**Product**
A benchtop soldering robot with two irons and two work tables that take turns: one is loaded while the other is soldered.

**Who needs it**
Small electronics workshops, contract assemblers and training labs, which order from a catalogue and install it themselves.

**Targets**
- Volume: 300 a year. Build cost: at most €4,500, for a list price near €9,000.
- Space on the bench: 1,000 mm wide, 900 mm deep, 950 mm high, with leads and all movement.
- Mass: at most 70 kg.
- Tip travel: at least 450 mm across, 250 mm front to back, 90 mm vertically. The pair of irons turns through at least 280°.
- Speed: at least 400 mm/s horizontally and 250 mm/s vertically.
- Return to a joint: within 0.05 mm.
- Load: 8 kg on each table; 3 kg of irons and brackets on the head.
- Force of a tip on the work: at most 10 N.
- Set by hand: tip spacing of 80 to 110 mm, tilt of 30° each way.
- Solder wire: 0.5 to 1.2 mm, fed to each iron at 40 mm/s or more, from reels up to 60 mm in diameter, 60 mm wide and 1 kg.

**Must work with**
- 230 V mains, 700 W; shop air at 5 to 7 bar.
- Seven connector shells a table, each 12 × 30 × 5 mm, clamped by air and loaded by hand.

**Safety**
- One stop button ends motion and heating and vents the clamps. Hot tips must not fall when power fails.

**Maker**
A machining and sheet-metal shop with a small assembly bench. Its deburring tumbler takes pieces up to 300 mm; edges on anything longer are brushed by hand, so keep those few. Fitters have no alignment rig.

## Design

**What each axis has to move**

A table carries 8 kg, and its plate and saddle add under 2 kg, so each front-to-back axis moves 10 kg. I estimate the crossing head at 15 kg: 8 kg of carriage and feeders, 2 kg of vertical slide, 3 kg of irons and 2 kg of solder. The vertical axis lifts the slide and irons, 5 kg or 49 N. Forces at the joint are small, so accelerating and lifting these masses decides the drives.

**Tables that slide, a head that crosses**

The tables move front to back on axes of their own (Y1, Y2), and the head crosses above them (X), so the operator can load one table while the other works. The alternative is fixed tables under a beam that also travels. Beam and columns would add about 11 kg to the head's 15 kg. With 63 N of drive that gives 2.4 m/s², against 6.3 m/s² for a table, and both ends of the beam would need driving in step.

The beam stands on two columns. Held at one end only, the same beam would sag 16 times as far under a load at its tip as it does here under a load at mid-span.

**One belt drive, used four times**

A ball screw of 10 mm lead would turn at 2,400 rpm for 400 mm/s, where a stepper has little torque left. A 20-tooth pulley on a 3 mm belt moves 60 mm a turn and needs 400 rpm. Its radius is 9.55 mm, so a 1.2 N m NEMA 23 motor pulls 126 N at most, and I count on half, 63 N. The cost limit settles the rest: open-loop steppers, and the same pulley, idler and fork on X, Y1, Y2 and Z.

The belt dips into a 3 mm groove in the floor. Its 15 mm width then lies 6 to 21 mm from the motor's flange, all of it on the 21 mm shaft.

Each table runs on one 15 mm profile rail with two blocks. With 8 kg at the table's far edge, 101 mm from the rail, the couple across the rail is 78 × 101 / 15 = 530 N, against a rating of 11.4 kN. The head hangs in front of the beam, so X has two miniature rails 44 mm apart. With its weight about 120 mm ahead, each takes 147 × 120 / 44 = 400 N, against 4.6 kN.

**A frame that locates itself**

A welded frame would need machining whole after welding. Instead, side walls, two Y beds and three deck planks are 6063 extrusions, all 560 mm long, screwed between two 3 mm steel panels. The die forms the beds' troughs and screw bosses; the router only cuts seats and holes. All these pieces are too long for the tumbler, but an extrusion needs brushing only at its sawn ends. The two steel panels, the front panel, the floor tray and its two ribs are brushed all round; the carriage plate, 308 mm long, has its outline chamfered in milling.

Fitters have no rig, so dowels align the frame. Of each pair, one sits in a reamed hole and the other in a slot that points at it, so scatter in their spacing cannot jam the joint. The beam is the exception: it is squared to the Y rails by hand, within the play of its four screws. How fitters check that without a rig is still to be worked out.

The beam is 646 mm long. Its top and bottom walls alone give 1.08 × 10⁶ mm⁴, so 15 kg at mid-span bends it by 0.01 mm. The columns are 30 × 80 mm with 4 mm walls. Sideways they are slender: 63 N from X sways them by 0.03 to 0.1 mm, depending on how firmly their tops are held. The controller must make the tips wait for that to settle before they touch down, which the model's work cycle doesn't do yet; how long is to be measured.

**Hot tips that must not drop**

The Z motor has a spring-applied 2 N m brake. It holds 2 / 0.00955 = 209 N at the belt, four times the weight.

The irons turn together on a vertical shaft (R). Endless turning would need slip rings for heaters and a rotary path for solder, so R is limited to 160° each way and the leads hang in loops. A NEMA 17 drives it 3:1. Taking all 3 kg at 75 mm radius gives 0.017 kg m², and 0.5 N m accelerates that at 30 rad/s². The two 6901 bearings are 42.5 mm apart and carry 29.4 × 75 / 42.5 = 52 N each from the overhung irons.

**Setting and floating the irons**

Each iron's disc is clamped to the slotted crossbar by three screws in a nut strip. Two of them pass through arc slots, so the same screws lock spacing and tilt.

Each iron can rise 5 mm on a miniature rail. A 0.5 mm wire spring of about 0.2 N/mm, compressed 15 to 20 mm, adds 3 to 4 N to the iron's own weight of about 3 N.

**Pushing thin wire**

Feeders on the frame would need tubes long enough for the whole X stroke, with more friction for 0.5 mm wire. Feeders on the crossbar would load R. They sit on the carriage, either side of the head.

A hardened 18 mm knurled wheel, geared 2:1, has 0.26 / 0.009 = 29 N at its rim on half the motor's torque; the pinch decides how much of that reaches the wire. The brass wheel opposite has a groove only 0.25 mm deep, so 0.5 mm wire still stands proud and is gripped.

**Holding seven shells**

Two twin-rod cylinders pull a windowed aluminium plate down on a laminate nest. Four 10 mm pistons on 6 mm rods give 4 × 50 mm² × 0.5 N/mm² = 100 N at 5 bar. The plate lands on the nest, and two silicone strips press the shells, so only the strips' squeeze reaches them, not the cylinders' full force. The closing plate would trap a loader's fingers, so it closes only while each hand holds one of the two outermost buttons on the front panel. With all four buttons beside the stop, these two would be 172 mm apart, which one hand can span; one sits at the far left instead, 522 mm from the other. The plate needs 24 / 100 = 0.24 s to close, and the board keeps it shut once both buttons have been held for 1 s; if either is let go sooner, the plate lifts again. That is not yet enough: one fault in the board could close the plate unasked, and a hand and elbow of one arm might hold both buttons. A two-hand relay must check the buttons, and collars must keep an elbow off them; both are to be worked out, with room for the relay on the floor tray.

**Leads, air and stop**

Supplies, drivers, valves and board sit on the floor tray. The head's harness climbs the right column, runs through the beam and enters a drag chain on top. Two smaller chains carry air to the tables. Iron leads hang behind the beam and plug in at the rear.

The stop button's first contact feeds two relays and all three valves. Opening it cuts motors and heaters, sets the brake and vents the clamps.

**Assembly and service**

Each Y drive is built on its bed at the bench. Beds and walls are dowelled to the front bulkhead; planks, columns and the rear panel follow, then tables, beam, head, feeders and irons. The floor tray closes the base from below, and the front panel goes on last. Four screws release that panel and uncover the Y belt tensioners. With its cover off, the head comes off whole: its screws are reached through holes in the Z plate.

**Check against the brief**

- Build cost: not costed, so €4,500 isn't shown; all parts, with the guard and relays, are to be priced before release. Shared belt drives, open-loop motors and bought rails serve it.
- Volume: 300 a year suits extrusion, laser cutting and milling; no piece needs a mould.
- Space: met without the screen named below. About 910 mm wide over the head's travel and its motor lead, 790 mm deep with the iron leads, 824 mm high. The head overhangs the base by 84 mm at each end.
- Mass: 62 kg by estimate, which leaves 8 kg for the screen; to be weighed with it.
- Travel: met, 500, 300 and 100 mm between buffers, and 320°. With the crossbar straight, the left tip stops 5 mm short of the outermost right-hand nest; the right tip covers it. Whether the feed tubes follow R freely to both ends is to be tested.
- Speed: set to 500 and 300 mm/s; to be tested under full load.
- Return within 0.05 mm: to be tested. There are no encoders, so lost steps show only at the next homing.
- Loads: 8 kg on a table is met by the rail and drive figures above. Rails, bearings and brake carry 3 kg on the head, but lifting it takes 49 N of the 63 N on Z. That leaves 14 N for friction and acceleration, so it is to be tested at speed; if Z loses steps, it needs a stronger motor.
- Tip force: 6 to 7 N by estimate; to be tested.
- Spacing: met; at 80 mm, 13 mm remain between one iron's clamp and the other's needle rod, and the crossbar's slots allow up to 127 mm. Tilt: partly met; 35° each way, but the other iron may have to be moved out and tilted too, so not every tilt goes with every spacing. The buyer is to be asked whether that is enough.
- Wire and reels: the 1.4 mm needle bore passes 1.2 mm wire, the feed speed is 50 mm/s, and the spindle has 67 mm for a reel. The reel's bore must lie between the spindle's 14 mm and the collar's 18 mm; the buyer is to be asked which bores are in use, and spindle or collar changed to suit. Grip on 0.5 mm wire is to be tested.
- Mains: not yet shown, as the sum passes by only 47 W on an assumed efficiency. With a 350 W motor supply, the 50 W supply and two 150 W irons, all running full at 85% efficiency, the draw would be 400 / 0.85 + 300 = 771 W, which is 71 W too much. The motor supply is therefore one of 250 W, which gives 300 / 0.85 + 300 = 653 W. The draw is to be measured, and whether this supply feeds all motors at once.
- Air and shells: seven a table, met in size; the clamps' closing and the strips' hold are to be tested at 5 and 7 bar.
- Stop and falling tips: the brake holds the tips. The stop is not yet met: a single relay cuts the motors and a single one the heaters, so one welded contact defeats it, and a head cut off at speed coasts on. Motors and heaters each need two relays in series with force-guided contacts, and a safety relay that checks them and lets the motors brake before it cuts them; room for these on the floor tray is to be found, and the stop proved on each robot.

Other weak spots: a cover and the blocks' wipers are the only seals against flux, the nest's life beside hot tips is unproven, and there is no guard between the operator's hands and the head. A fixed screen must enclose the head, with a light curtain at the tables' openings that brakes and then cuts the motors when a hand reaches in; how far from the tips the curtain must stand, how the tables pass it, its room, its weight and its cost are to be worked out.

**Still to change**

The guard, the stop relays, the two-hand relay and button collars for the clamps, and the work cycle's wait for the columns to settle are not in the model that follows. Its release waits for them, for the costing, for a way to check that the beam is square, and for the buyer's answers on tilt and reel bores.

design.py (build123d, millimetres) builds the pieces and their assembly, and ends with product, the parts list, where each made piece names the folder of its shop programs. Part 1 of 5:

FILE: design.py
"""Benchtop soldering robot with two irons and two tables: axes X, Y1, Y2, Z and R, two wire feeds and two air clamps."""
import math
from functools import cache

from build123d import *


RIGHT, LEFT, BACK, FRONT, UP, DOWN = (1, 0, 0), (-1, 0, 0), (0, 1, 0), (0, -1, 0), (0, 0, 1), (0, 0, -1)
ORIGIN, SIDES = (0, 0, 0), (-1, 1)

# Metric screws: pitch, tap drill, clearance hole, counterbore, socket head, key
PITCH = {2: 0.4, 3: 0.5, 4: 0.7, 5: 0.8, 6: 1, 8: 1.25}
TAP_DRILL = {2: 1.6, 3: 2.5, 4: 3.3, 5: 4.2, 6: 5, 8: 6.8}
CLEARANCE = {2: 2.4, 3: 3.4, 4: 4.5, 5: 5.5, 6: 6.6, 8: 9}
COUNTERBORE = {2: 4.3, 3: 6, 4: 8, 5: 9.5, 6: 11, 8: 14}
CAP_HEAD = {2: 3.8, 3: 5.5, 4: 7, 5: 8.5, 6: 10, 8: 13}
HEX_KEY = {2: 1.5, 3: 2.5, 4: 3, 5: 4, 6: 5, 8: 6}
PRESS, BEARING_PRESS, SLIP, RUNNING, LEAD_IN = 0.02, 0.01, 0.02, 0.03, 0.3
EDGE_BREAK = 0.3  # large folded panels and the sawn ends of profiles are brushed to this by hand, and drawn square
DOWEL, DOWEL_L, DOWEL_OUT, SOCKET_DEPTH = 4, 10, 3, 4.5  # ISO 2338
# Of two dowels, one locates in a reamed hole, and the other clocks in a slot that points at it
SLOT_TRAVEL, MILLED_SLOT_W, CUT_SLOT_W = 1, DOWEL + 0.04, DOWEL + 0.15

# Base
BASE_W, DECK_Z, DECK_FRONT, DECK_REAR = 640, 120, -252, 308
FOOT_H, FOOT_YS = 20, (-220, 280)
SHEET, BULKHEAD_T, CHEEK_T = 1.5, 3, 2
TRAY_Z = FOOT_H + SHEET
WALL_W, WALL_H, WALL_T = 32, DECK_Z - TRAY_Z, 4
WALL_X = (BASE_W - WALL_W) / 2
DECK_T, RIB_W, RIB_H, PORT_Z, LOW_PORT_Z = 8, 10, 22, -16, -86
PLANK_W, PLANK_RIB_X, BED_W, BED_RIB_X = 68, 22, 186, 80
SEAM, LAP, LAP_T = 0.8, 4, 3.5  # the planks lap over beds and walls, with room for the widths as extruded
WALL_DOWELS, BED_DOWEL_Z = ((-10, -6), (0, -94)), 6
TABLE_X = (PLANK_W + BED_W) / 2
PLANK_XS = (-2 * TABLE_X, 0, 2 * TABLE_X)
NOSE_TOP, NOSE_SLOPE, NOSE_H, NOSE_STEP = 16, 36, 68, 14
NOSE_Y, NOSE_D = DECK_FRONT - BULKHEAD_T, NOSE_TOP + NOSE_SLOPE
PLINTH_Y = NOSE_Y - NOSE_D + NOSE_STEP
EAR_X, EAR_L, EAR_ZS, EAR_SCREW_Y, EAR_SCREW_ZS = BASE_W / 2 - CHEEK_T, 30, (-76, -36), -20, (-67, -45)
TRAY_W, TRAY_SCREW_YS = 2 * EAR_X - 1, (-180, -50, 80, 210)
TRAY_RIB, TRAY_RIB_YS, SILL, SILL_SCREW_XS, SILL_SCREW_Y = (20, 16), (-118, 26), (568, 26), (-210, -70, 70, 210), -18
BUTTON_PITCH, STOP_X = 43, 218
BUTTON_XS = [-STOP_X - BUTTON_PITCH, *(STOP_X + k * BUTTON_PITCH for k in (-2, -1, 1))]  # the outermost two close a clamp, one for each hand
ROCKER_XS, ROCKER_Z, ROCKER_CUTOUT = (STOP_X - 2 * BUTTON_PITCH, STOP_X), 39, (28.5, 22)
DSUB_X, DSUB_Z, DSUB_SCREWS = -STOP_X, 40, 25  # D-sub 9, IEC 60807-3
REAR_Z, INLET_X, FAN_X, FAN_SCREWS, INLET_SCREWS = -56, 215, 30, 50, 40
IRON_SOCKET_XS, REGULATOR_X, REGULATOR_SCREWS, AIR_HOLE_XS = (-262, 262), -150, 44, (-30, 95)
DRIVER, DRIVER_PLACES = (76, 118, 34), [(-240 + 84 * k, -180) for k in range(5)]
FEED_DRIVER, FEED_DRIVER_PLACES = (55, 86, 20), [(180, -180), (245, -180)]
HEATER, HEATER_PLACES = (95, 150, 45), [(-220, 130), (-110, 130)]
RELAY, RELAY_PLACES = (34, 68, 36), [(-20, -40), (-200, 245)]  # for the motors and for the heaters
FUSES, FUSE_PLACES = (34, 106, 30), [(-63, -42)]
FILTER, FILTER_PLACES = (45, 70, 30), [(245, 215)]
MOTOR_SUPPLY, MOTOR_SUPPLY_SCREWS, MOTOR_SUPPLY_AT = (215, 115, 30), (150, 50), (150, -40)
LOGIC_SUPPLY, LOGIC_SUPPLY_SCREWS, LOGIC_SUPPLY_AT = (99, 82, 30), (74, 62), (10, 110)
BOARD, BOARD_SCREWS, BOARD_AT, BOARD_LIFT = (160, 100, 1.6), (150, 90), (-170, -40), 10
VALVE_PLACES, DUMP_VALVE_AT, VALVE_SCREWS = [(160, 70), (160, 140)], (30, 215), ((-8, 8), -9)
EARTH_AT, BOND_AT, UNIT_EARTH_AT = (205, 235), (265, 120), (90, 80)
REAR_EARTH_X, BULKHEAD_EARTH_X, EARTH_Z, CHEEK_EARTH_AT = 245, 50, -34, (-14, -22)

# Belt drive of X, Y and Z
# In its frame y runs toward the motor and z rises from the floor that carries it
# The belt dips into a groove of the floor, so that all its width lies over the motor's shaft; each run is drawn to 40 N
MOTOR_WALL, BELT_Z, BELT_W, BELT_PITCH, PULLEY_TEETH, GROOVE_W, GROOVE_D = 8, 5.5, 15, 3, 20, 26, 3
PULLEY_R = BELT_PITCH * PULLEY_TEETH / math.tau
HTD_3M, GT2 = (3, 0.85, 0.38, 1.17), (2, 0.38, 0.25, 0.7)  # pitch, back, land, tooth depth
NEMA23, NEMA23_SCREWS, NEMA23_PILOT, PILOT_DEPTH, PULLEY_WAY = 56.4, 47.14, 38.1, 2.5, 24
NEMA17, NEMA17_SCREWS, NEMA17_PILOT = 42.3, 31, 22
FORK_W, FORK_H, FORK_SLOT, FORK_HEEL, FORK_FOOT, FORK_GAP = 24, 30, 20, 34, 12.6, 3
FORK_LOW, FORK_YS, FORK_WAY = -MOTOR_WALL, (-19, 7), (-21, 14)
IDLER_PIN, IDLER_SCREW_Z = 4.98, 18.7  # 5 h8: it slides through fork and bearings, and a set screw holds it
FORK_SCREW_XS, FORK_SCREW_Y, TENSION_Z = (-7.5, 7.5), -26.5, 5
CLAMP_L, CLAMP_LOW, CLAMP_STEP, CLAMP_PLATE_T, BELT_SQUEEZE = 30, -2.5, 14, 2, 0.15
CLAMP_SCREW_X, CLAMP_SCREW_YS, JAW_SCREW_YS, JAW_SCREW_Z = 5.5, (-10.5, 10.5), (-4, 4), 17
BUFFER, SWITCH_X, SWITCH_SCREWS, FLAG_SCREW_XS, FLAG_REACH, FLAG_LEG = 15, -32, (-7.5, 7.5), (10, 17), 7, 22
# Profile rails: width, height, hole pitch, screw, counterbore depth, height over the block
RAIL_15, RAIL_MINI_15, RAIL_MINI_7 = (15, 15, 60, 4, 5.3, 28), (15, 10, 40, 3, 4.5, 16), (7, 4.8, 15, 2, 2.3, 8)
# Their blocks: width, length, steel length, gap below, holes across, holes along, thread depth
BLOCK_15, BLOCK_MINI_15, BLOCK_MINI_7 = (34, 61.4, 39.4, 4.3, 26, 26, 5), (32, 42.1, 26.7, 4, 25, 20, 4), (17, 22.5, 13.5, 1.5, 12, 8, 2.5)
RAIL_X, BELT_X, BLOCK_YS, SADDLE_Z, SADDLE_T, SADDLE_L = -6, 27, (-32, 32), RAIL_15[5], 8, 126
END_STOP, END_STOP_X, END_STOP_SCREWS, BUFFER_Z = (24, 14, 38), -2, 14, SADDLE_Z + SADDLE_T / 2  # the buffers meet the saddle

# Y axes and tables
Y_STROKE, Y_IDLER, Y_MOTOR, Y_RAIL_L = 300, DECK_FRONT + FORK_GAP + FORK_HEEL, 271, 450
TROUGH_W, TROUGH_D, KERB_W, KERB_H, KERB_PORT = 80, 16, 8, 11, (44, 7)
Y_COVER_W, Y_COVER_H, Y_COVER_PORT = 118, 30, (55, 25.5)
Y_SADDLE_W, Y_SADDLE_H, Y_SADDLE_ARM, TABLE_SCREWS = 144, 24, 11, (133, 90)
TABLE, TABLE_Y, TABLE_GRID = (190, 160, 8), -65, 40
TABLE_Z = DECK_Z - TROUGH_D + SADDLE_Z + Y_SADDLE_H

# Fixtures
FIXTURE, FIXTURE_SCREWS, FIXTURE_DOWELS, NEST_Y, NESTS, NEST_PITCH = (180, 110, 10), (100, 98), (72, 64), -10, 7, 18
POST, POST_X, POST_SCREW_YS = (10, 46, 64), 67, (-15, 15)
NEST, WINDOW_PLATE, WINDOW, WORKPIECE = (145, 56, 11), (184, 60, 3), (12, 22), (12, 30, 5)
CYLINDER, CYLINDER_X, CYLINDER_STROKE, ROD_YS, CYLINDER_SCREW_YS, AIR_PORT_ZS = (17, 46, 68), 81.5, 25, (-12, 12), (-19, 19), (12, 54)
KEY_CORNER, JOINT, JOINT_Y, FINGER_D, FINGER_Y, FINGER_DEPTH, TOOLING_HOLE = 4, (8, 5, 1.5), -6.5, 13, 20, 4, 3
STRIP, STRIP_Y, STRIP_SINK, NEST_LEAD_IN, WINDOW_BEVEL, STROKE_RESERVE = (122, 3, 2), 14.1, 1.3, 1, 2, 1
NEST_DEPTH, CLAMP_LIFT = WORKPIECE[2] + 0.1, CYLINDER_STROKE - STROKE_RESERVE
NEST_TOP, ELBOW_OUT, ELBOW_REACH, TEE_REACH, TEE_SHIFT, TUBE_GRIP = POST[2] + NEST[2], 10, 22, 20, 21, 12
AIR_TUBE_L = CYLINDER_X - ELBOW_REACH - TEE_REACH + 2 * TUBE_GRIP
NEST_XS = [(k - NESTS // 2) * NEST_PITCH for k in range(NESTS)]

# Columns and beam
COLUMN_W, COLUMN_D, COLUMN_T, COLUMN_Y, COLUMN_TOP = 30, 80, 4, 248, 548
COLUMN_X = (BASE_W + COLUMN_W) / 2
COLUMN_PORT_YS, COLUMN_BOLT_YS, COLUMN_BOLT_ZS, COLUMN_DOWEL_ZS, BOLT_SLEEVE_D = (-32, 32), (-16, 16), (-70, -32), (-86, -18), 14
HARNESS_Z, HARNESS_HOLE, BUSH_ROOM, LEAD_HOLE, CLIP_REACH = -51, 22, 1, 6, 7
BEAM_L, BEAM_H, BEAM_T, END_BLOCK_W, END_BLOCK_H = 646, 86, 4, 27, 88
BEAM_Z, BEAM_FLOOR_Y = COLUMN_TOP + BEAM_H / 2, 247
BEAM_BACK, BEAM_LIP, BEAM_SEAT, CHANNEL_W, BEAM_PORT_XS, BEAM_PORT_ZS = -41, 39, 24, 28, (-36.5, 36.5), (-18, 8)
X_COVER_H, X_COVER_T, X_COVER_Z, X_COVER_SCREWS, X_COVER_GROOVES = 70, 5, 57, (28, 690), 6
X_STROKE, X_IDLER, X_MOTOR, X_BELT_X, X_RAIL_L = 500, FORK_GAP + FORK_HEEL - BEAM_L / 2, 287, 0.5, 630
X_RAIL_XS, X_BLOCK_YS, X_SADDLE_Z = (-22, 22), (-36.5, 36.5), BEAM_SEAT + RAIL_MINI_15[5]
X_SADDLE, X_SADDLE_ARM, CARRIAGE_SCREW_XS, CARRIAGE_SCREW_ZS = (94, 116, 26), 9, (-48, 48), (-42.5, 42.5)
X_SWITCH_Z, X_SWITCH_SINK, BEAM_GUTTER, X_LEAD_HOLE, HARNESS_EXIT = X_SADDLE_Z + 4.5, 5, BEAM_SEAT - 5, (-35.3, 235), (55, -22)
DATUM_X, DATUM_H, HAND_HOLE, HARNESS_WAY_D = X_RAIL_XS[1] + RAIL_MINI_15[0] / 2, 2, (5, -15), 20

# Head
HEAD_X, HEAD_W, HEAD_H, HEAD_Z, HEAD_FRONT, HEAD_CHAMFER = -96, 116, 300, 524, 45, 8
CARRIAGE_Y, CARRIAGE_T, CARRIAGE_Z, CARRIAGE_H, CARRIAGE_NOTCH = BEAM_FLOOR_Y - X_SADDLE_Z - X_SADDLE[2], 8, 542, 190, 44
Z_FLOOR_Y = CARRIAGE_Y - CARRIAGE_T - MOTOR_WALL
HEAD_D, HEAD_FLOOR_T, HEAD_SCREW_ZS, FLOOR_SCREW_XS = CARRIAGE_Y - CARRIAGE_T - HEAD_FRONT, 6, (14, 232), (-40, 0, 40)
Z_STROKE, Z_MIDDLE, Z_SHIFT, Z_AT, Z_MOTOR, Z_RAIL_L, Z_BUFFER_X = 100, 660, -8, 40, 131, 240, 22
Z_PLATE_LOW, Z_PLATE_TOP, Z_PLATE_SCREW_XS, Z_PLATE_SCREW_YS, Z_CABLE_HOLE = -(Z_STROKE + SADDLE_L) / 2 - BUFFER, 162, (-48, 48), (-95, 15), (52, 60)
LID_RELIEF, LID_RELIEF_L = 1, 40
Z_IDLER, FLOOR_BUFFER = Z_PLATE_LOW + FORK_GAP + FORK_HEEL, (Z_SHIFT + Z_BUFFER_X, -MOTOR_WALL - BUFFER_Z, HEAD_FLOOR_T)
Z_PLATE_CLIP_AT, Z_SLIDE_CLIP_AT, Z_LOOP_Y = (60, 78), (27, 56), 130  # the leads of R motor and R switch share two clips

# R axis
R_X, R_Y, R_Z, R_RANGE, R_SHAFT_D, R_SHAFT_FLAT = -21, 85, 630, 160, 14, 5
R_HOUSING_W, R_HOUSING_H, R_HOUSING_FRONT, R_LIP = 46, 52, 20, 2
R_REACH = Z_FLOOR_Y - SADDLE_Z - SADDLE_T - R_Y
R_SCREW_XS, R_SCREW_ZS, R_PLATE_SCREWS, R_PLATE_T, R_SCREW_SINK = (-17.5, 17.5), (8, 42), (16, 30), 4, 30
R_TEETH, R_MOTOR_TEETH, R_CENTRES, R_PULLEY_Z, R_PULLEY_H, R_STOP_Y = 60, 20, 48.3, 59, 16, -30
R_FLAG_Z, R_FLAG_T, R_FLAG_R, R_ARM_W, R_BUFFER, R_SWITCH_POST = R_PULLEY_Z + R_PULLEY_H, 2, 30, 7.5, 10, 8
R_SWITCH_Z, R_ARM_Z = R_FLAG_Z + R_FLAG_T / 2, R_PULLEY_Z - R_FLAG_T
R_SPRING = (19, 23.6, 0.3, 1.5)  # wave spring: bore, outside, sheet, fitted height
BEARING_6901, BEARING_685 = (12, 24, 6, 15.8), (5, 11, 5, 6.9)  # bore, outside, width, inner ring
R_SPACER_DS, R_SPACER_L = (BEARING_6901[0] + 0.2, 15.5), R_HOUSING_H - R_LIP - 2 * BEARING_6901[2] - R_SPRING[3]

# Crossbar and iron holders
BAR, BAR_Z, BAR_SLOT, SPIGOT_D, SPIGOT_FLAT, BAR_SCREW_XS = (162, 8, 18), 463, (15, 77), 10, 4, (-8.5, 8.5)
TIP_SPACING, DISC_D, DISC_T, DISC_SCREW_R, TILT = 90, 36, 8, 11.5, 35
ARM_XS, ARM_L, ARM_NOTCH_X, ARM_SCREW_ZS = (6, 21), 39, 16, (-26, -35)
BRACKET_T, BRACKET_D, BRACKET_ZS, LUG_D, LUG_T = 9, 18, (-90, -20), 31, 9
FLOAT, FLOAT_RAIL_L, FLOAT_RAIL_Y, GUIDE_AT = 5, 45, -10, (1.5, -26)
FLOAT_RAIL_Z = BRACKET_ZS[0] + FLOAT_RAIL_L / 2
IRON_AT, IRON_D, BARREL_D, IRON_L = (-8, -41, -66), 17, 12, 101
IRON_CLAMP_XS, IRON_CLAMP_YS, IRON_CLAMP_H, IRON_CLAMP_BEVEL, SLIT, PINCH_SCREW = (-13, 35), (-13, 19, 40), 22, 4, 1.5, (14, -14)
FLOAT_SPRING_L = BRACKET_ZS[1] - LUG_T - IRON_AT[2]
NEEDLE_ARM_Z, NEEDLE_ARM_T, NEEDLE_ARM_W, NEEDLE_ARM_SCREW_X = -41, 6, 10, 14
NEEDLE_ROD_X, NEEDLE_ROD_D, NEEDLE_ROD_L, SWIVEL_Z, SWIVEL_ENDS = -30, 4, 62, -55, (-6, 7)
LINK_L, LINK_T, LINK_ANGLE, NEEDLE_ANGLE = 22, 3, 13, 44
NEEDLE_BORE, NEEDLE_CRIMP_D, FEED_TUBE_D = 1.4, 2.7, 3  # for solder wire of 0.5 to 1.2

# Feeders: the origin lies on the plate's face, level with the wheels
FEEDER_X, FEEDER_Z, FEEDER_W, FEEDER_PLATE_T, BOX_T, BOX_POST = 110, 615, 88, 4, 2, 55
FEEDER_MID, FEEDER_SCREWS = CARRIAGE_Z + CARRIAGE_H / 2 - FEEDER_Z, (74, 176)
FEEDER_Y = CARRIAGE_Y - CARRIAGE_T - BOX_T - BOX_POST - FEEDER_PLATE_T
FEEDER_BASE_T, FEEDER_FRONT, FEEDER_ZS, FEEDER_SEAM, FEEDER_SIDE_T = 3, -56, (-32, 54), 26, 8
BODY_XS, BODY_SCREW_XS, BODY_SCREW_ZS = (-5, 3, 13), (-40, 8), (-22, 45)
COVER_SCREW_XS, COVER_SCREW_ZS = (-40, 10), (-6, 20, 31)
WHEEL_D, WIRE_X, NIP_Y, WIRE_D, WIRE_GROOVE = 18, 23.5, -25, 0.8, 0.25
DRIVE_Y, PINCH_Y, WIRE_Y = NIP_Y + WHEEL_D / 2, NIP_Y - WHEEL_D / 2, NIP_Y - WIRE_D / 2
MODULE, PINION_TEETH, GEAR_TEETH, GEAR_W, GEAR_HUB_D, BACKLASH, MESH_ANGLE = 0.5, 22, 44, 6, 6.8, 0.05, 37
GEAR_BORE, GEAR_FLAT = 5 + RUNNING, 2
GEAR_CENTRES = MODULE * (PINION_TEETH + GEAR_TEETH) / 2
FEED_MOTOR_AT = (DRIVE_Y - GEAR_CENTRES * math.sin(math.radians(MESH_ANGLE)), GEAR_CENTRES * math.cos(math.radians(MESH_ANGLE)))
FEED_PLATE_T, FEED_PLATE_SCREWS = 3, ((-48, 46), (-11, 46), (-53, 0))
ROCKER_PIVOT, ROCKER_X, ROCKER_T, ROCKER_W, ROCKER_SWING, ROCKER_PIN_L = (-42, 15), -4.5, 7, 9, 4, 20
PINCH_SPRING_AT, LEVER_W, LEVER_SCREW_ZS, PINCH_XS = (-1, -50, -23), 10, (-20.5, -27), (15, 30)
WIRE_SENSOR_Z, SENSOR_LEAD_Z, OUTLET, OUTLET_Z, OUTLET_SCREWS, THUMB_Z = 28, 41.5, (19, 28, 18), -30, (-12, (5, 13)), 6
SPINDLE_Z, SPINDLE_D, SPINDLE_L, COLLAR_L, FEED_CABLE_HOLE, BOX_CABLE_Z = 98, 10, 87, 12, (-25, 44), 60
IRON_LEAD, MOTOR_LEAD, HOOD_HOLE = 5, 3, (FEED_CABLE_HOLE[0], -26, FEEDER_ZS[1] + 2)
MOTOR_CLIP_AT = (-23, 53)
IRON_LEAD_X = 79  # clear of a reel of 70

# Drag chains: pitch, height, width; each bends by four links of 45 degrees
X_CHAIN, Y_CHAIN, CHAIN_BEND, CHAIN_LIMITS, CHAIN_LINKS, CHAIN_FOOT, CHAIN_PAD = (32, 24, 36), (18, 12, 16), 45, (-4, 50), 15, 0.3, 2.5
X_CHAIN_AT, X_CHAIN_LOWER, X_BRACKET_SCREW_XS, X_BRACKET_UP, X_BRACKET_T = (13, 262), 4, (-9, 9), 21, 4
Y_CHAIN_AT, Y_CHAIN_LOWER, Y_CHAIN_TAIL, Y_BRACKET_SCREW_YS, Y_BRACKET_T = (131, -52), 7, 19, (-12, 6), 3


def chain_rise(size):
    """From the face under a chain to the face over it."""
    return size[0] * (1 + 2 * math.sin(math.radians(CHAIN_BEND))) + size[1] + CHAIN_FOOT + CHAIN_PAD


def chain_end(size, lower):
    """From the first hinge to the screw of the moving end, along the lower run."""
    return size[0] * (2 * lower + 2.5 - CHAIN_LINKS)


X_BRACKET_X = X_CHAIN_AT[0] + chain_end(X_CHAIN, X_CHAIN_LOWER) - HEAD_X
X_BRACKET_Z = BEAM_Z + BEAM_H / 2 + chain_rise(X_CHAIN)
Y_BRACKET_Y = Y_CHAIN_AT[1] - chain_end(Y_CHAIN, Y_CHAIN_LOWER) - TABLE_Y
Y_ANCHOR_Y = Y_CHAIN_AT[1] + Y_CHAIN[0] * (Y_CHAIN_TAIL - 0.5)


# Features

def grid(xs, ys, zs):
    """Every point of these coordinates; each is a number or several."""
    xs, ys, zs = (v if isinstance(v, (tuple, list)) else (v,) for v in (xs, ys, zs))
    return [(x, y, z) for x in xs for y in ys for z in zs]


def pair(distance, middle=0):
    return middle - distance / 2, middle + distance / 2


def shifted(values, by):
    return [v + by for v in values]


def block(x, y, z, mode=Mode.ADD):
    """A box between two limits on each axis; one number is a width about zero."""
    spans = [sorted(v) if isinstance(v, (tuple, list)) else pair(v) for v in (x, y, z)]
    with Locations(tuple(low for low, _ in spans)):
        Box(*(high - low for low, high in spans), align=Align.MIN, mode=mode)


def pocket(x, y, z):
    block(x, y, z, Mode.SUBTRACT)


def slit(x, y, z):
    """A saw cut that lets a clamp close."""
    pocket(x, y, z)


def area(x, y, radius=0, mode=Mode.ADD):
    """A rectangle of a sketch, given like a block."""
    (x0, x1), (y0, y1) = (sorted(v) if isinstance(v, (tuple, list)) else pair(v) for v in (x, y))
    with Locations(((x0 + x1) / 2, (y0 + y1) / 2)):
        RectangleRounded(x1 - x0, y1 - y0, radius, mode=mode) if radius else Rectangle(x1 - x0, y1 - y0, mode=mode)


def window(x, y, radius=0):
    area(x, y, radius, Mode.SUBTRACT)


def discs(xs, ys, d, mode=Mode.ADD):
    with Locations(*grid(xs, ys, 0)):
        Circle(d / 2, mode=mode)


def outline(*corners, mode=Mode.ADD):
    twice_area = sum(a[0] * b[1] - a[1] * b[0] for a, b in zip(corners, corners[1:] + corners[:1]))
    Polygon(*(corners if twice_area > 0 else corners[::-1]), align=None, mode=mode)


def corners_at(sketch, *points):
    return [sketch.vertices().sort_by_distance((*p, 0))[0] for p in points]


def facing(points, way):
    return [Plane(p, z_dir=way).location for p in points]


def boss(points, way, d, length, mode=Mode.ADD):
    """A cylinder from each point along the way; a negative length goes into the face."""
    with Locations(*facing(points, way)):
        Cylinder(d / 2, abs(length), align=(Align.CENTER, Align.CENTER, Align.MIN if length > 0 else Align.MAX), mode=mode)


def recess(points, way, d, depth):
    boss(points, way, d, -depth, Mode.SUBTRACT)


def funnel(points, way, d, angle, below=0):
    with Locations(*(place * Pos(0, 0, -below) for place in facing(points, way))):
        Cone(0, d / 2, d / 2 / math.tan(math.radians(angle / 2)), align=(Align.CENTER, Align.CENTER, Align.MAX), mode=Mode.SUBTRACT)


def drill(points, way, d, depth, blind=False):
    """Holes in the face that looks along the way; a blind one has a flat floor."""
    recess(points, way, d, depth)


def ream(points, way, d, depth, blind=False):
    """Holes of H7 with a lead-in; a blind one is bored to a flat floor."""
    recess(points, way, d, depth)
    funnel(points, way, d + 2 * LEAD_IN, 90)


def tap(points, way, m, depth, blind=True):
    recess(points, way, m, depth)
    if blind:
        recess(points, way, TAP_DRILL[m], depth + 2 * PITCH[m])
        funnel(points, way, TAP_DRILL[m], 118, depth + 2 * PITCH[m])


def counterbore(points, way, m, depth, sink):
    recess(points, way, CLEARANCE[m], depth)
    recess(points, way, COUNTERBORE[m], sink)


def countersink(points, way, m, depth):  # ISO 10642
    recess(points, way, CLEARANCE[m], depth)
    funnel(points, way, 2.24 * m, 90)


def flare(points, way, d, depth, mouth):
    """Holes with a mouth of 60 degrees that leads a wire in."""
    recess(points, way, d, depth)
    funnel(points, way, mouth, 60)


def dowel_seat(points, way):
    ream(points, way, DOWEL - PRESS, DOWEL_L - DOWEL_OUT + 1, blind=True)


def dowel_socket(points, way):
    ream(points, way, DOWEL + SLIP, SOCKET_DEPTH, blind=True)


def slot_plan(at, toward, way, width):
    with BuildSketch(Plane(at, x_dir=Vector(toward) - Vector(at), z_dir=way), mode=Mode.PRIVATE) as plan:
        SlotCenterToCenter(SLOT_TRAVEL, width)
    return plan.sketch


def dowel_slot(at, toward, way):
    """A milled slot with a lead-in."""
    extrude(slot_plan(at, toward, way, MILLED_SLOT_W), -SOCKET_DEPTH, mode=Mode.SUBTRACT)
    extrude(slot_plan(at, toward, -Vector(way), MILLED_SLOT_W + 2 * LEAD_IN), LEAD_IN, taper=45, mode=Mode.SUBTRACT)


def bevel_rims(face, width, angle):
    """Chamfers the openings in a face; the angle is that of the cutter's point."""
    chamfer([edge for rim in face.inner_wires() for edge in rim.edges()], width, width / math.tan(math.radians(angle / 2)), reference=face)


def break_edges(faces):
    """Chamfers the outlines of these faces."""
    chamfer([edge for face in faces for edge in face.outer_wire().edges()], EDGE_BREAK)


def d_shape(d, flat, way=0):
    """A circle with a flat so far from its middle, which looks this many degrees from +x."""
    with BuildSketch(mode=Mode.PRIVATE) as shape:
        Circle(d / 2)
        with PolarLocations(flat + d / 2, 1, way):
            Rectangle(d, d, mode=Mode.SUBTRACT)
    return shape.sketch


def folded(plane, t, *points, bend=1):
    """The section of a sheet that lies left of these points, bent to an inside radius of so many thicknesses."""
    line = [Vector(p) for p in points]
    ways = [(b - a).normalized() for a, b in zip(line, line[1:])]
    lefts = [Vector(-w.Y, w.X) for w in (ways[0], *ways, ways[-1])]
    other = [p + (a + b) * (t / (1 + a.dot(b))) for p, a, b in zip(line, lefts, lefts[1:])]
    with BuildSketch(plane) as section:
        outline(*((p.X, p.Y) for p in line + other[::-1]))
        for p, q, a, b in zip(line[1:], other[1:], ways, ways[1:]):
            outer, inner = (p, q) if a.cross(b).Z > 0 else (q, p)
            fillet(corners_at(section, (inner.X, inner.Y)), bend * t)
            fillet(corners_at(section, (outer.X, outer.Y)), (bend + 1) * t)
    return section.sketch


def stepped(start, *steps, bore=0, edge=LEAD_IN):
    """The half section of a round piece along z: each step is a diameter and the z at which it ends."""
    points, z = [(bore / 2, start)], start
    for d, end in steps:
        points += [(d / 2, z), (d / 2, end)]
        z = end
    with BuildSketch(Plane.XZ) as section:
        outline(*points, (bore / 2, z))
        if edge:
            chamfer(corners_at(section, points[1], points[-1]), edge)
    return section.sketch


def sleeve(bore, d, length, edge=0):
    with BuildPart() as ring:
        revolve(stepped(0, (d, length), bore=bore, edge=edge), Axis.Z)
    return ring.part


def hexagon(flats, z):
    with BuildSketch(Plane.XY.offset(z)) as section:
        RegularPolygon(flats / 2, 6, major_radius=False)
    return section.sketch


# Hole patterns that two pieces share

def rail_holes(rail, length):
    count = (length - 8) // rail[2] + 1
    return [(k - (count - 1) / 2) * rail[2] for k in range(count)]


def block_holes(size, xs, ys, z):
    return [p for x, y, _ in grid(xs, ys, z) for p in grid(pair(size[4], x), pair(size[5], y), z)]


def motor_holes(x, y, z):
    return grid(pair(NEMA23_SCREWS, x), pair(NEMA23_SCREWS, y), z)


def fork_holes(x, y, z):
    return grid(shifted(FORK_SCREW_XS, x), y + FORK_SCREW_Y, z)


def clamp_holes(belt_x, y, z):
    return grid(belt_x - PULLEY_R + CLAMP_SCREW_X, shifted(CLAMP_SCREW_YS, y), z)


def end_stop_y(stroke):
    return (stroke + SADDLE_L + END_STOP[1]) / 2 + BUFFER


def end_stop_holes(stroke, ends, z):
    return grid(pair(END_STOP_SCREWS, END_STOP_X), [end * end_stop_y(stroke) for end in ends], z)


def home_y(stroke):
    return (stroke + SADDLE_L) / 2 + FLAG_REACH


def lead_hole(stroke, z=0):
    return SWITCH_X - 3, home_y(stroke) + 17, z


def deck_ports(y):
    xs = [x + s * PLANK_RIB_X for x in PLANK_XS for s in SIDES] + [a * TABLE_X + s * BED_RIB_X for a in SIDES for s in SIDES]
    return grid(xs, y, PORT_Z) + grid(pair(2 * WALL_X), y, (PORT_Z, LOW_PORT_Z))


def wall_dowels(side, x, y):
    return [(x + side * out, y, z) for out, z in WALL_DOWELS]


def bed_dowels(x, y, z):
    return grid(pair(2 * KERB_PORT[0], x), y, z + BED_DOWEL_Z)


def deck_dowels(y):
    return [p for side in SIDES for p in wall_dowels(side, side * WALL_X, y) + bed_dowels(side * TABLE_X, y, -TROUGH_D)]


def beam_dowels(y):
    return grid(X_RAIL_XS, y, BEAM_SEAT - MOTOR_WALL / 2)


def table_dowels():
    return corner_holes(FIXTURE_DOWELS, ORIGIN, TABLE[2])[::3]


def tray_holes(z):
    return grid(pair(2 * WALL_X), TRAY_SCREW_YS, z) + grid(SILL_SCREW_XS, DECK_REAR + BULKHEAD_T + SILL_SCREW_Y, z)


def fan_holes(y):
    return grid(pair(FAN_SCREWS, FAN_X), y, pair(FAN_SCREWS, REAR_Z))


def regulator_holes(y):
    return grid(pair(REGULATOR_SCREWS, REGULATOR_X), y, REAR_Z)


def module_holes(size, places, z):
    return [p for x, y in places for p in grid(x, pair(size[1] - 8, y), z)]


def corner_holes(spacing, at, z):
    return grid(pair(spacing[0], at[0]), pair(spacing[1], at[1]), z)


def valve_seats(z):
    """Of the two clamp valves, and of the dump valve, whose inlet looks to the rear."""
    return [Pos(*at, z) for at in VALVE_PLACES] + [Pos(*DUMP_VALVE_AT, z) * Rot(0, 0, 180)]


def valve_holes(z):
    return [tuple((seat * Pos(p)).position) for seat in valve_seats(z) for p in grid(*VALVE_SCREWS, 0)]


def feeder_corners(x, y, z):
    return grid(pair(FEEDER_SCREWS[0], x), y, pair(FEEDER_SCREWS[1], z))


SLOPE = (0, -math.sqrt(0.5), math.sqrt(0.5))
SLOPE_MIDDLE = (-NOSE_TOP - NOSE_SLOPE / 2, -NOSE_SLOPE / 2)


# Base: the origin of its profiles and panels lies at deck level
# The screw bosses of the profiles are extruded solid, and drilled at their ends

def side_wall(side):
    """Side is 1 on the right, where the harness leaves."""
    with BuildPart() as wall:
        with BuildSketch(Plane.XZ.offset(-DECK_REAR)):
            area(WALL_W, (-WALL_H, 0), 1)
            window(WALL_W - 2 * WALL_T, (6 - WALL_H, -11), 2)
            area(14, (-WALL_H + 2, LOW_PORT_Z + 5), 2)
            discs(0, PORT_Z, 12)
            area((0, -side * (WALL_W / 2 + LAP)), (-DECK_T, LAP_T - DECK_T))
            window(5, (-3, 0))  # T-slot for M4 nuts
            window(9, (-6, -2), 0.5)
        extrude(amount=DECK_REAR - DECK_FRONT)
        for y, way in ((DECK_FRONT, FRONT), (DECK_REAR, BACK)):
            tap(grid(0, y, (PORT_Z, LOW_PORT_Z)), way, 5, 15)
            dowel_seat(wall_dowels(side, 0, y), way)
        ream(grid(side * WALL_W / 2, COLUMN_Y, COLUMN_DOWEL_ZS), (side, 0, 0), DOWEL - PRESS, WALL_T)
        for face, d in ((side, CLEARANCE[8]), (-side, BOLT_SLEEVE_D)):
            drill(grid(face * WALL_W / 2, shifted(COLUMN_BOLT_YS, COLUMN_Y), COLUMN_BOLT_ZS), (face, 0, 0), d, WALL_T)
        if side > 0:
            drill([(WALL_W / 2, COLUMN_Y, HARNESS_Z)], RIGHT, HARNESS_HOLE, WALL_W)
        tap(grid(0, TRAY_SCREW_YS, -WALL_H), DOWN, 4, 8)
        tap(grid(0, FOOT_YS, -WALL_H), DOWN, 8, 18, blind=False)
    return wall.part


def make_left_side_wall():
    return side_wall(-1)


def make_right_side_wall():
    return side_wall(1)


def make_bolt_sleeve():
    """Takes a column bolt's force through the hollow side wall."""
    return sleeve(8.5, BOLT_SLEEVE_D - 0.2, WALL_W - WALL_T + 0.5, LEAD_IN)


def make_deck_plank():
    with BuildPart() as plank:
        with BuildSketch(Plane.XZ.offset(-DECK_REAR)) as section:
            area(PLANK_W - 2 * SEAM, (-DECK_T / 2, 0))
            chamfer(section.vertices().group_by(Axis.Y)[-1], 0.6)
            area(PLANK_W - 2 * (SEAM + LAP), (-DECK_T, 0))
            for x in pair(2 * PLANK_RIB_X):
                area(pair(RIB_W, x), (-RIB_H, -2), 3)
                window(pair(10, x), (-0.4, 0))
        extrude(amount=DECK_REAR - DECK_FRONT)
        for y, way in ((DECK_FRONT, FRONT), (DECK_REAR, BACK)):
            tap(grid(pair(2 * PLANK_RIB_X), y, PORT_Z), way, 5, 15)
        tap([(Y_CHAIN_AT[0] - TABLE_X, Y_ANCHOR_Y, 0)], UP, 3, DECK_T, blind=False)
    return plank.part


def motor_seat(x, y):  # NEMA 23
    recess([(x, y, -MOTOR_WALL)], DOWN, NEMA23_PILOT + 0.1, PILOT_DEPTH)
    recess([(x, y, -MOTOR_WALL)], DOWN, PULLEY_WAY, MOTOR_WALL)
    tap(motor_holes(x, y, -MOTOR_WALL), DOWN, 5, MOTOR_WALL, blind=False)


def fork_seat(x, y):
    """The fork's heel stands in the belt's groove, and its lower cheek dips into an opening."""
    with BuildSketch(Plane.XY.offset(-GROOVE_D), mode=Mode.PRIVATE) as opening:
        area(pair(GROOVE_W, x), shifted(FORK_WAY, y), 4.2)
    extrude(opening.sketch, GROOVE_D - MOTOR_WALL, mode=Mode.SUBTRACT)
    tap(fork_holes(x, y, -GROOVE_D), UP, 4, MOTOR_WALL - GROOVE_D, blind=False)


def drive_seats(stroke, rail_length, idler, stop_ends):
    """The holes that a floor needs for a belt drive with one rail."""
    fork_seat(BELT_X, idler)
    tap(grid(RAIL_X, rail_holes(RAIL_15, rail_length), 0) + end_stop_holes(stroke, stop_ends, 0), UP, 4, MOTOR_WALL, blind=False)
    tap(grid(SWITCH_X, shifted(SWITCH_SCREWS, home_y(stroke)), 0), UP, 3, MOTOR_WALL, blind=False)
    drill([lead_hole(stroke)], UP, LEAD_HOLE, MOTOR_WALL)


def make_y_bed():
    """Its origin lies on the floor of the trough."""
    with BuildPart() as bed:
        with BuildSketch(Plane.XZ.offset(-DECK_REAR)) as section:
            area(BED_W, (TROUGH_D - DECK_T, TROUGH_D))
            chamfer(section.vertices().group_by(Axis.Y)[-1], 0.6)
            area(BED_W + 2 * LAP, (TROUGH_D - DECK_T, TROUGH_D - DECK_T + LAP_T))
            area(TROUGH_W + 2 * KERB_W, (-2, TROUGH_D + KERB_H), 1)
            area(2 * BELT_X + NEMA23 + 2, (-MOTOR_WALL, 0), 1)
            window(TROUGH_W, (0, TROUGH_D + KERB_H))
            window(pair(GROOVE_W, BELT_X), (-GROOVE_D, 0))
            for x in pair(2 * BED_RIB_X):
                area(pair(RIB_W, x), (TROUGH_D - RIB_H, TROUGH_D - 2), 3)
                window(pair(12, x), (TROUGH_D - 0.4, TROUGH_D))
        extrude(amount=DECK_REAR - DECK_FRONT)
        for y, way in ((DECK_FRONT, FRONT), (DECK_REAR, BACK)):
            tap(grid(pair(2 * BED_RIB_X), y, TROUGH_D + PORT_Z), way, 5, 15)
            tap(grid(pair(2 * KERB_PORT[0]), y, TROUGH_D + KERB_PORT[1]), way, 4, 11)
            dowel_seat(bed_dowels(0, y, 0), way)
        drive_seats(Y_STROKE, Y_RAIL_L, Y_IDLER, SIDES)
        motor_seat(BELT_X, Y_MOTOR)
    return bed.part


def deck_sockets(y, way):
    """An end panel has a reamed hole and a laser-cut slot for each side wall and each bed."""
    points = deck_dowels(y)
    for slot, hole in zip(points[::2], points[1::2]):
        ream([hole], way, DOWEL + SLIP, BULKHEAD_T)
        extrude(slot_plan(slot, hole, way, CUT_SLOT_W), -BULKHEAD_T, mode=Mode.SUBTRACT)


def make_front_bulkhead():
    """Its two ears take the screws of the front panel from outside."""
    (low, high), root = EAR_ZS, EAR_X - 3 * BULKHEAD_T
    with BuildPart() as plate:
        with BuildSketch(Plane.XZ):
            area(BASE_W, (-WALL_H, 0), 1)
            for side in SIDES:
                window((side * 70, side * 265), (-85, -28), 6)
                window((side * root, side * BASE_W / 2), (low - BULKHEAD_T, high + BULKHEAD_T))
            for x in ROCKER_XS:  # room for the sleeves on the lower tabs
                window(pair(28, x + 5), (-93, -60), 3)
        extrude(amount=BULKHEAD_T)
        for side in SIDES:
            line = [(side * EAR_X, -EAR_L), (side * EAR_X, 0), (side * root, 0)][::side]
            extrude(folded(Plane.XY.offset(low), BULKHEAD_T, *line), high - low)
            tap(grid(side * EAR_X, EAR_SCREW_Y - BULKHEAD_T, EAR_SCREW_ZS), (side, 0, 0), 3, BULKHEAD_T, blind=False)
        drill(deck_ports(0), BACK, CLEARANCE[5], BULKHEAD_T)
        deck_sockets(0, BACK)
        drill(grid(pair(2 * TABLE_X, BELT_X), 0, TENSION_Z - TROUGH_D) + [(BULKHEAD_EARTH_X, 0, EARTH_Z)], BACK, CLEARANCE[4], BULKHEAD_T)
    return plate.part


def make_rear_panel():
    """Its sill carries the rear edge of the floor tray."""
    root = 3 * BULKHEAD_T - WALL_H
    with BuildPart() as plate:
        with BuildSketch(Plane.XZ):
            area(BASE_W, (-WALL_H, 0), 1)
            window(pair(27.5, INLET_X), pair(32, REAR_Z), 2)  # IEC 60320 C14
            for k in range(-3, 4):
                window(pair(4, FAN_X + 7.5 * k), pair(54 - 3 * k * k, REAR_Z), 1.9)
            window(SILL[0] + 2 * BULKHEAD_T, (-WALL_H, root))
        extrude(amount=BULKHEAD_T)
        extrude(folded(Plane.YZ, BULKHEAD_T, (-SILL[1], -WALL_H), (0, -WALL_H), (0, root)), SILL[0] / 2, both=True)
        tap(grid(SILL_SCREW_XS, SILL_SCREW_Y, -WALL_H), DOWN, 4, BULKHEAD_T, blind=False)
        drill(deck_ports(0), BACK, CLEARANCE[5], BULKHEAD_T)
        deck_sockets(-BULKHEAD_T, FRONT)
        drill(grid(IRON_SOCKET_XS + AIR_HOLE_XS, 0, REAR_Z), BACK, 16, BULKHEAD_T)  # GX16 sockets and grommets
        tap(grid(pair(INLET_SCREWS, INLET_X), 0, REAR_Z), BACK, 3, BULKHEAD_T, blind=False)
        drill(fan_holes(0) + regulator_holes(0) + [(REAR_EARTH_X, 0, EARTH_Z)], BACK, CLEARANCE[4], BULKHEAD_T)
    return plate.part


def make_front_panel():
    with BuildPart() as panel:
        section = folded(Plane.YZ, SHEET, (0, 0), (-NOSE_TOP, 0), (-NOSE_D, -NOSE_SLOPE), (-NOSE_D, -NOSE_H), (NOSE_STEP - NOSE_D, -NOSE_H))
        extrude(section, BASE_W / 2, both=True)
        drill(grid(BUTTON_XS, *SLOPE_MIDDLE), SLOPE, 19.2, SHEET)
        drill(grid(STOP_X, *SLOPE_MIDDLE), SLOPE, 22.3, SHEET)  # IEC 60947-5-1
    return panel.part


def panel_cheek(earthed):
    """Its origin lies in the middle of the sheet, over its upper rear corner."""
    mitre, front, step, plinth = SHEET * math.tan(math.pi / 8), SHEET - NOSE_D, SHEET - NOSE_H, NOSE_STEP - NOSE_D
    edge = [(-NOSE_TOP + mitre, -SHEET), (front, -NOSE_SLOPE - mitre), (front, step), (plinth, step), (plinth, -WALL_H)]
    with BuildPart() as cheek:
        with BuildSketch(Plane.YZ) as face:
            outline((0, -SHEET), *edge, (0, -WALL_H))
            fillet(corners_at(face, *edge[:3], edge[4]), CHEEK_T)
        extrude(amount=CHEEK_T / 2, both=True)
        drill(grid(CHEEK_T / 2, EAR_SCREW_Y, EAR_SCREW_ZS), RIGHT, CLEARANCE[3] + 0.2, CHEEK_T)
        if earthed:
            drill([(CHEEK_T / 2, *CHEEK_EARTH_AT)], RIGHT, CLEARANCE[4], CHEEK_T)
    return cheek.part


def make_left_cheek():
    return panel_cheek(earthed=False)


def make_right_cheek():
    return panel_cheek(earthed=True)


MODULES = {"Axis driver": (DRIVER, DRIVER_PLACES), "Feeder driver": (FEED_DRIVER, FEED_DRIVER_PLACES), "Heater controller": (HEATER, HEATER_PLACES),
           "Stop relay": (RELAY, RELAY_PLACES), "Fuse block": (FUSES, FUSE_PLACES), "Mains filter": (FILTER, FILTER_PLACES)}


def make_floor_tray():
    """Carries the electrics; its upturned front is the recessed face of the base."""
    with BuildPart() as tray:
        section = folded(Plane.YZ, SHEET, (PLINTH_Y, DECK_Z - NOSE_H + SHEET - FOOT_H), (PLINTH_Y, 0), (DECK_REAR + BULKHEAD_T, 0))
        extrude(section, TRAY_W / 2, both=True)
        with BuildSketch(Plane.XZ.offset(-PLINTH_Y)):
            for x in ROCKER_XS:
                window_x, window_z = pair(ROCKER_CUTOUT[0], x), pair(ROCKER_CUTOUT[1], ROCKER_Z - FOOT_H)
                area(window_x, window_z)
            area(pair(18.8, DSUB_X), pair(11, DSUB_Z - FOOT_H), 2)
        extrude(amount=-SHEET, mode=Mode.SUBTRACT)
        with BuildSketch():  # air inlet
            with Locations((0, NOSE_Y - 18)), GridLocations(12, 1, 15, 1):
                SlotOverall(22, 4, rotation=90)
        extrude(amount=SHEET, mode=Mode.SUBTRACT)
        drill(tray_holes(0) + corner_holes(MOTOR_SUPPLY_SCREWS, MOTOR_SUPPLY_AT, 0) + [(*at, 0) for at in (EARTH_AT, BOND_AT, UNIT_EARTH_AT)], DOWN, CLEARANCE[4], SHEET)
        drill(grid(pair(2 * WALL_X), FOOT_YS, 0), DOWN, CLEARANCE[8], SHEET)
        seats = [p for size, places in MODULES.values() for p in module_holes(size, places, 0)] + valve_holes(0)
        drill(seats + corner_holes(LOGIC_SUPPLY_SCREWS, LOGIC_SUPPLY_AT, 0) + corner_holes(BOARD_SCREWS, BOARD_AT, 0), DOWN, CLEARANCE[3], SHEET)
        drill(grid(pair(DSUB_SCREWS, DSUB_X), PLINTH_Y, DSUB_Z - FOOT_H), FRONT, 3.1, SHEET)
    return tray.part


def make_tray_rib():
    """An angle that is spot-welded under the floor tray, from wall to wall."""
    with BuildPart() as rib:
        extrude(folded(Plane.YZ, SHEET, (TRAY_RIB[0], 0), (0, 0), (0, -TRAY_RIB[1])), WALL_X, both=True)
    return rib.part


def make_motion_board():
    with BuildPart() as board:
        block(BOARD[0], BOARD[1], (0, BOARD[2]))
        drill(corner_holes(BOARD_SCREWS, ORIGIN, 0), DOWN, 3.2, BOARD[2])
    return board.part


# Pieces that the belt drives share

def make_idler_fork():
    (root, nose), top = FORK_YS, FORK_LOW + FORK_H
    with BuildPart() as fork:
        with BuildSketch(Plane.XY.offset(-GROOVE_D)):
            area(FORK_W, (-FORK_HEEL, nose), 4)
            with Locations(*fork_holes(0, 0, 0)):
                SlotCenterToCenter(FORK_GAP, CLEARANCE[4], rotation=90, mode=Mode.SUBTRACT)
        extrude(amount=top + GROOVE_D)
        with BuildSketch(Plane.XY.offset(FORK_LOW)):
            area(FORK_W, FORK_YS, 4)
        extrude(amount=-FORK_LOW - GROOVE_D)
        pocket(FORK_W, (-FORK_HEEL, root), (FORK_FOOT, top))
        pocket(FORK_W, (root + 5, nose), pair(FORK_SLOT, BELT_Z))
        ream([(0, 0, top)], UP, BEARING_685[0], FORK_H)
        tap([(0, nose, IDLER_SCREW_Z)], BACK, 3, nose - 2, blind=False)
        tap([(0, -FORK_HEEL, TENSION_Z)], FRONT, 4, 14)
    return fork.part


def belt_clamp(height):
    """Holds both ends of the belt, each by five teeth. Its origin lies on the pitch line, at floor level."""
    _, back, land, tooth = HTD_3M
    with BuildPart() as clamp:
        block((-back, 2 * CLAMP_SCREW_X), CLAMP_L, (CLAMP_LOW, height))
        pocket((-back, land - BELT_SQUEEZE), CLAMP_L, (CLAMP_LOW, CLAMP_STEP))
        with GridLocations(1, BELT_PITCH, 1, CLAMP_L // BELT_PITCH + 1):  # HTD 3M
            pocket((0, land + tooth + 0.1), 2, (CLAMP_LOW, CLAMP_STEP))
        tap(grid(CLAMP_SCREW_X, CLAMP_SCREW_YS, height), UP, 4, 10)
        tap(grid(-back, JAW_SCREW_YS, JAW_SCREW_Z), LEFT, 3, back + 2 * CLAMP_SCREW_X, blind=False)
    return clamp.part


def make_belt_clamp():
    return belt_clamp(SADDLE_Z)


def make_x_belt_clamp():
    return belt_clamp(X_SADDLE_Z)


def make_belt_jaw():
    with BuildPart() as jaw:
        with BuildSketch(Plane.YZ):
            area(CLAMP_L, (CLAMP_LOW, SADDLE_Z - 0.2), 1.5)
        extrude(amount=-CLAMP_PLATE_T)
        drill(grid(0, JAW_SCREW_YS, JAW_SCREW_Z), RIGHT, CLEARANCE[3], CLAMP_PLATE_T)
    return jaw.part


def make_end_stop():
    width, depth, height = END_STOP
    with BuildPart() as stop:
        block(width, depth, (0, height))
        drill(grid(pair(END_STOP_SCREWS), 0, height), UP, CLEARANCE[4], height)
        tap([(0, -depth / 2, BUFFER_Z)], FRONT, 4, 10)
    return stop.part


def make_home_flag():
    with BuildPart() as flag:
        extrude(folded(Plane.XY, 1, (-0.5, FLAG_REACH + 3), (-0.5, 0), (FLAG_SCREW_XS[1] + 5, 0)), SADDLE_T / 2, both=True)
        block(1, pair(6, FLAG_REACH), (-FLAG_LEG, 0))
        drill(grid(FLAG_SCREW_XS, 0, 0), FRONT, CLEARANCE[3], 1)
    return flag.part


def saddle_seats(size, m, rail_xs, block_ys, belt_x, length):
    """The holes of a saddle for its blocks, belt clamp and flag."""
    counterbore(block_holes(size, rail_xs, block_ys, SADDLE_T), UP, m, SADDLE_T, m + 0.4)
    counterbore(clamp_holes(belt_x, 0, SADDLE_T), UP, 4, SADDLE_T, 4.4)
    tap(grid(shifted(FLAG_SCREW_XS, SWITCH_X), length / 2, SADDLE_T / 2), BACK, 3, 6)


# Y axes

def make_y_saddle():
    with BuildPart() as saddle:
        block(Y_SADDLE_W, SADDLE_L, (0, Y_SADDLE_H))
        pocket(Y_SADDLE_W - 2 * Y_SADDLE_ARM, SADDLE_L, (SADDLE_T, Y_SADDLE_H))
        saddle_seats(BLOCK_15, 4, RAIL_X, BLOCK_YS, BELT_X, SADDLE_L)
        tap(corner_holes(TABLE_SCREWS, ORIGIN, Y_SADDLE_H), UP, 5, 12)
    return saddle.part

def make_y_cover():
    port_x, port_z = Y_COVER_PORT
    with BuildPart() as cover:
        with BuildSketch(Plane.XZ.offset(-DECK_REAR)):
            area(Y_COVER_W, (port_z - 4, Y_COVER_H), 1)
            window(2 * port_x - 8, (0, Y_COVER_H - 3), 2)
            for x in pair(40):
                window(pair(18, x), (Y_COVER_H - 0.3, Y_COVER_H))
        extrude(amount=DECK_REAR - DECK_FRONT)
        for y, way in ((DECK_FRONT, FRONT), (DECK_REAR, BACK)):
            tap(grid(pair(2 * port_x), y, port_z), way, 3, 9)
    return cover.part


def make_y_end_plate():
    with BuildPart() as plate:
        with BuildSketch(Plane.XZ):
            area(Y_COVER_W, (0, Y_COVER_H), 1)
        extrude(amount=BULKHEAD_T)
        for (x, z), m in ((Y_COVER_PORT, 3), (KERB_PORT, 4)):
            drill(grid(pair(2 * x), 0, z), BACK, CLEARANCE[m], BULKHEAD_T)
    return plate.part


def make_table():
    width, depth, t = TABLE
    with BuildPart() as table:
        with BuildSketch():
            area(width, depth, 2)
        extrude(amount=t)
        tap(grid([k * TABLE_GRID for k in range(-2, 3)], (-TABLE_GRID, 0, TABLE_GRID), t), UP, 4, t, blind=False)
        tap(grid([k * TABLE_GRID for k in range(-2, 3)], pair(depth - 24), t) + corner_holes(FIXTURE_SCREWS, ORIGIN, t), UP, 4, t, blind=False)
        counterbore(corner_holes(TABLE_SCREWS, ORIGIN, t), UP, 5, t, 5.4)
        ream(table_dowels(), UP, DOWEL - PRESS, t)
        tap(grid(width / 2, shifted(Y_BRACKET_SCREW_YS, Y_BRACKET_Y), t / 2), RIGHT, 4, 8)
    return table.part


def make_y_chain_bracket():
    """Its origin lies on the table's edge, in line with the chain's screw."""
    top = DECK_Z + chain_rise(Y_CHAIN) + Y_BRACKET_T - TABLE_Z - TABLE[2] / 2
    reach = Y_CHAIN_AT[0] - TABLE[0] / 2
    with BuildPart() as bracket:
        extrude(folded(Plane.XZ.offset(-13), Y_BRACKET_T, (reach + 22, top), (0, top), (0, -20), bend=1.5), 34)
        drill(grid(0, Y_BRACKET_SCREW_YS, 0), LEFT, CLEARANCE[4], Y_BRACKET_T)
        drill(grid((reach - 15, reach, reach + 15), 0, top), UP, CLEARANCE[3], Y_BRACKET_T)
    return bracket.part


# Fixtures

def make_fixture_base():
    width, depth, t = FIXTURE
    with BuildPart() as base:
        with BuildSketch():
            area(width, depth, 1)
        extrude(amount=t)
        counterbore(grid((0, *pair(FIXTURE_SCREWS[0])), pair(FIXTURE_SCREWS[1]), t), UP, 4, t, 4.4)
        counterbore(grid(pair(2 * POST_X), shifted(POST_SCREW_YS, NEST_Y), 0), DOWN, 4, t, 4.4)
        counterbore(grid(pair(2 * CYLINDER_X), shifted(CYLINDER_SCREW_YS, NEST_Y), 0), DOWN, 3, t, 3.4)
        ream(corner_holes(FIXTURE_DOWELS, ORIGIN, 0), DOWN, DOWEL + SLIP, t)
    return base.part


def make_fixture_post():
    with BuildPart() as post:
        block(POST[0], POST[1], (0, POST[2]))
        tap(grid(0, POST_SCREW_YS, 0), DOWN, 4, 9)
        tap(grid(0, POST_SCREW_YS, POST[2]), UP, 4, 9)
    return post.part


def workpiece_plan(play):
    """One corner is cut off, so that a part fits its pocket one way only."""
    x, y = WORKPIECE[0] / 2 + play, WORKPIECE[1] / 2 + play
    with BuildSketch(mode=Mode.PRIVATE) as plan:
        outline((-x, -y), (x - KEY_CORNER, -y), (x, KEY_CORNER - y), (x, y), (-x, y))
        fillet(plan.vertices(), 2.2)
    return plan.sketch


def make_nest():
    """Each part lies on the floor of its pocket, with a hollow for a fingertip at each end."""
    with BuildPart() as nest:
        block(NEST[0], NEST[1], (0, NEST[2]))
        with BuildSketch(Plane.XY.offset(NEST[2])):
            with GridLocations(NEST_PITCH, 1, NESTS, 1):
                add(workpiece_plan(0.1))
        extrude(amount=-NEST_DEPTH, mode=Mode.SUBTRACT)
        bevel_rims(nest.faces().sort_by(Axis.Z)[-1], NEST_LEAD_IN, 60)
        drill(grid(NEST_XS, pair(2 * FINGER_Y), NEST[2]), UP, FINGER_D, FINGER_DEPTH, blind=True)
        counterbore(grid(pair(2 * POST_X), POST_SCREW_YS, NEST[2]), UP, 4, NEST[2], 4.4)
    return nest.part


def make_window_plate():
    """Two silicone strips in its underside press the parts down, and keep the metal off them."""
    width, depth, t = WINDOW_PLATE
    with BuildPart() as plate:
        with BuildSketch():
            area(width, depth, 1)
            with GridLocations(NEST_PITCH, 1, NESTS, 1):
                RectangleRounded(*WINDOW, 1, mode=Mode.SUBTRACT)
        extrude(amount=t)
        bevel_rims(plate.faces().sort_by(Axis.Z)[-1], WINDOW_BEVEL, 90)
        with BuildSketch():
            with GridLocations(1, 2 * STRIP_Y, 1, 2):
                SlotCenterToCenter(STRIP[0], STRIP[1] + 0.2)
        extrude(amount=STRIP_SINK, mode=Mode.SUBTRACT)
        countersink(grid(pair(2 * CYLINDER_X), ROD_YS, t), UP, 3, t)
        drill(grid(pair(width - 30), 0, t), UP, TOOLING_HOLE, t)
    return plate.part


# Gantry: beam, end blocks, saddle and cover lie in the frame of the X drive

def make_column():
    """Its origin lies at deck level; +x faces outward."""
    top, inside = COLUMN_TOP - DECK_Z, -COLUMN_W / 2
    with BuildPart() as column:
        with BuildSketch(Plane.XY.offset(-WALL_H)):
            area(COLUMN_W, COLUMN_D, 1.5)
            window(COLUMN_W - 2 * COLUMN_T, COLUMN_D - 2 * COLUMN_T, 1)
            for y in COLUMN_PORT_YS:
                area(14, pair(15, y), 3)
            discs(0, COLUMN_PORT_YS, TAP_DRILL[8], Mode.SUBTRACT)
            with GridLocations(COLUMN_W, COLUMN_D - 24, 2, 2):
                Rectangle(2, 5, mode=Mode.SUBTRACT)
        extrude(amount=top + WALL_H)
        tap(grid(0, COLUMN_PORT_YS, top), UP, 8, 22)
        drill(grid(inside, COLUMN_BOLT_YS, COLUMN_BOLT_ZS), LEFT, CLEARANCE[8], COLUMN_T)
        drill(grid(-inside, COLUMN_BOLT_YS, COLUMN_BOLT_ZS), RIGHT, COUNTERBORE[8], COLUMN_T)
        recess([(inside, 0, HARNESS_Z)], LEFT, HARNESS_HOLE + BUSH_ROOM, COLUMN_T)  # clear of the side wall's cable bush
        drill([(-inside, 0, HARNESS_Z)], RIGHT, HARNESS_HOLE, COLUMN_T)  # hand hole
        slot, hole = grid(inside, 0, COLUMN_DOWEL_ZS)
        ream([hole], LEFT, DOWEL + SLIP, COLUMN_T)
        dowel_slot(slot, hole, LEFT)
    return column.part
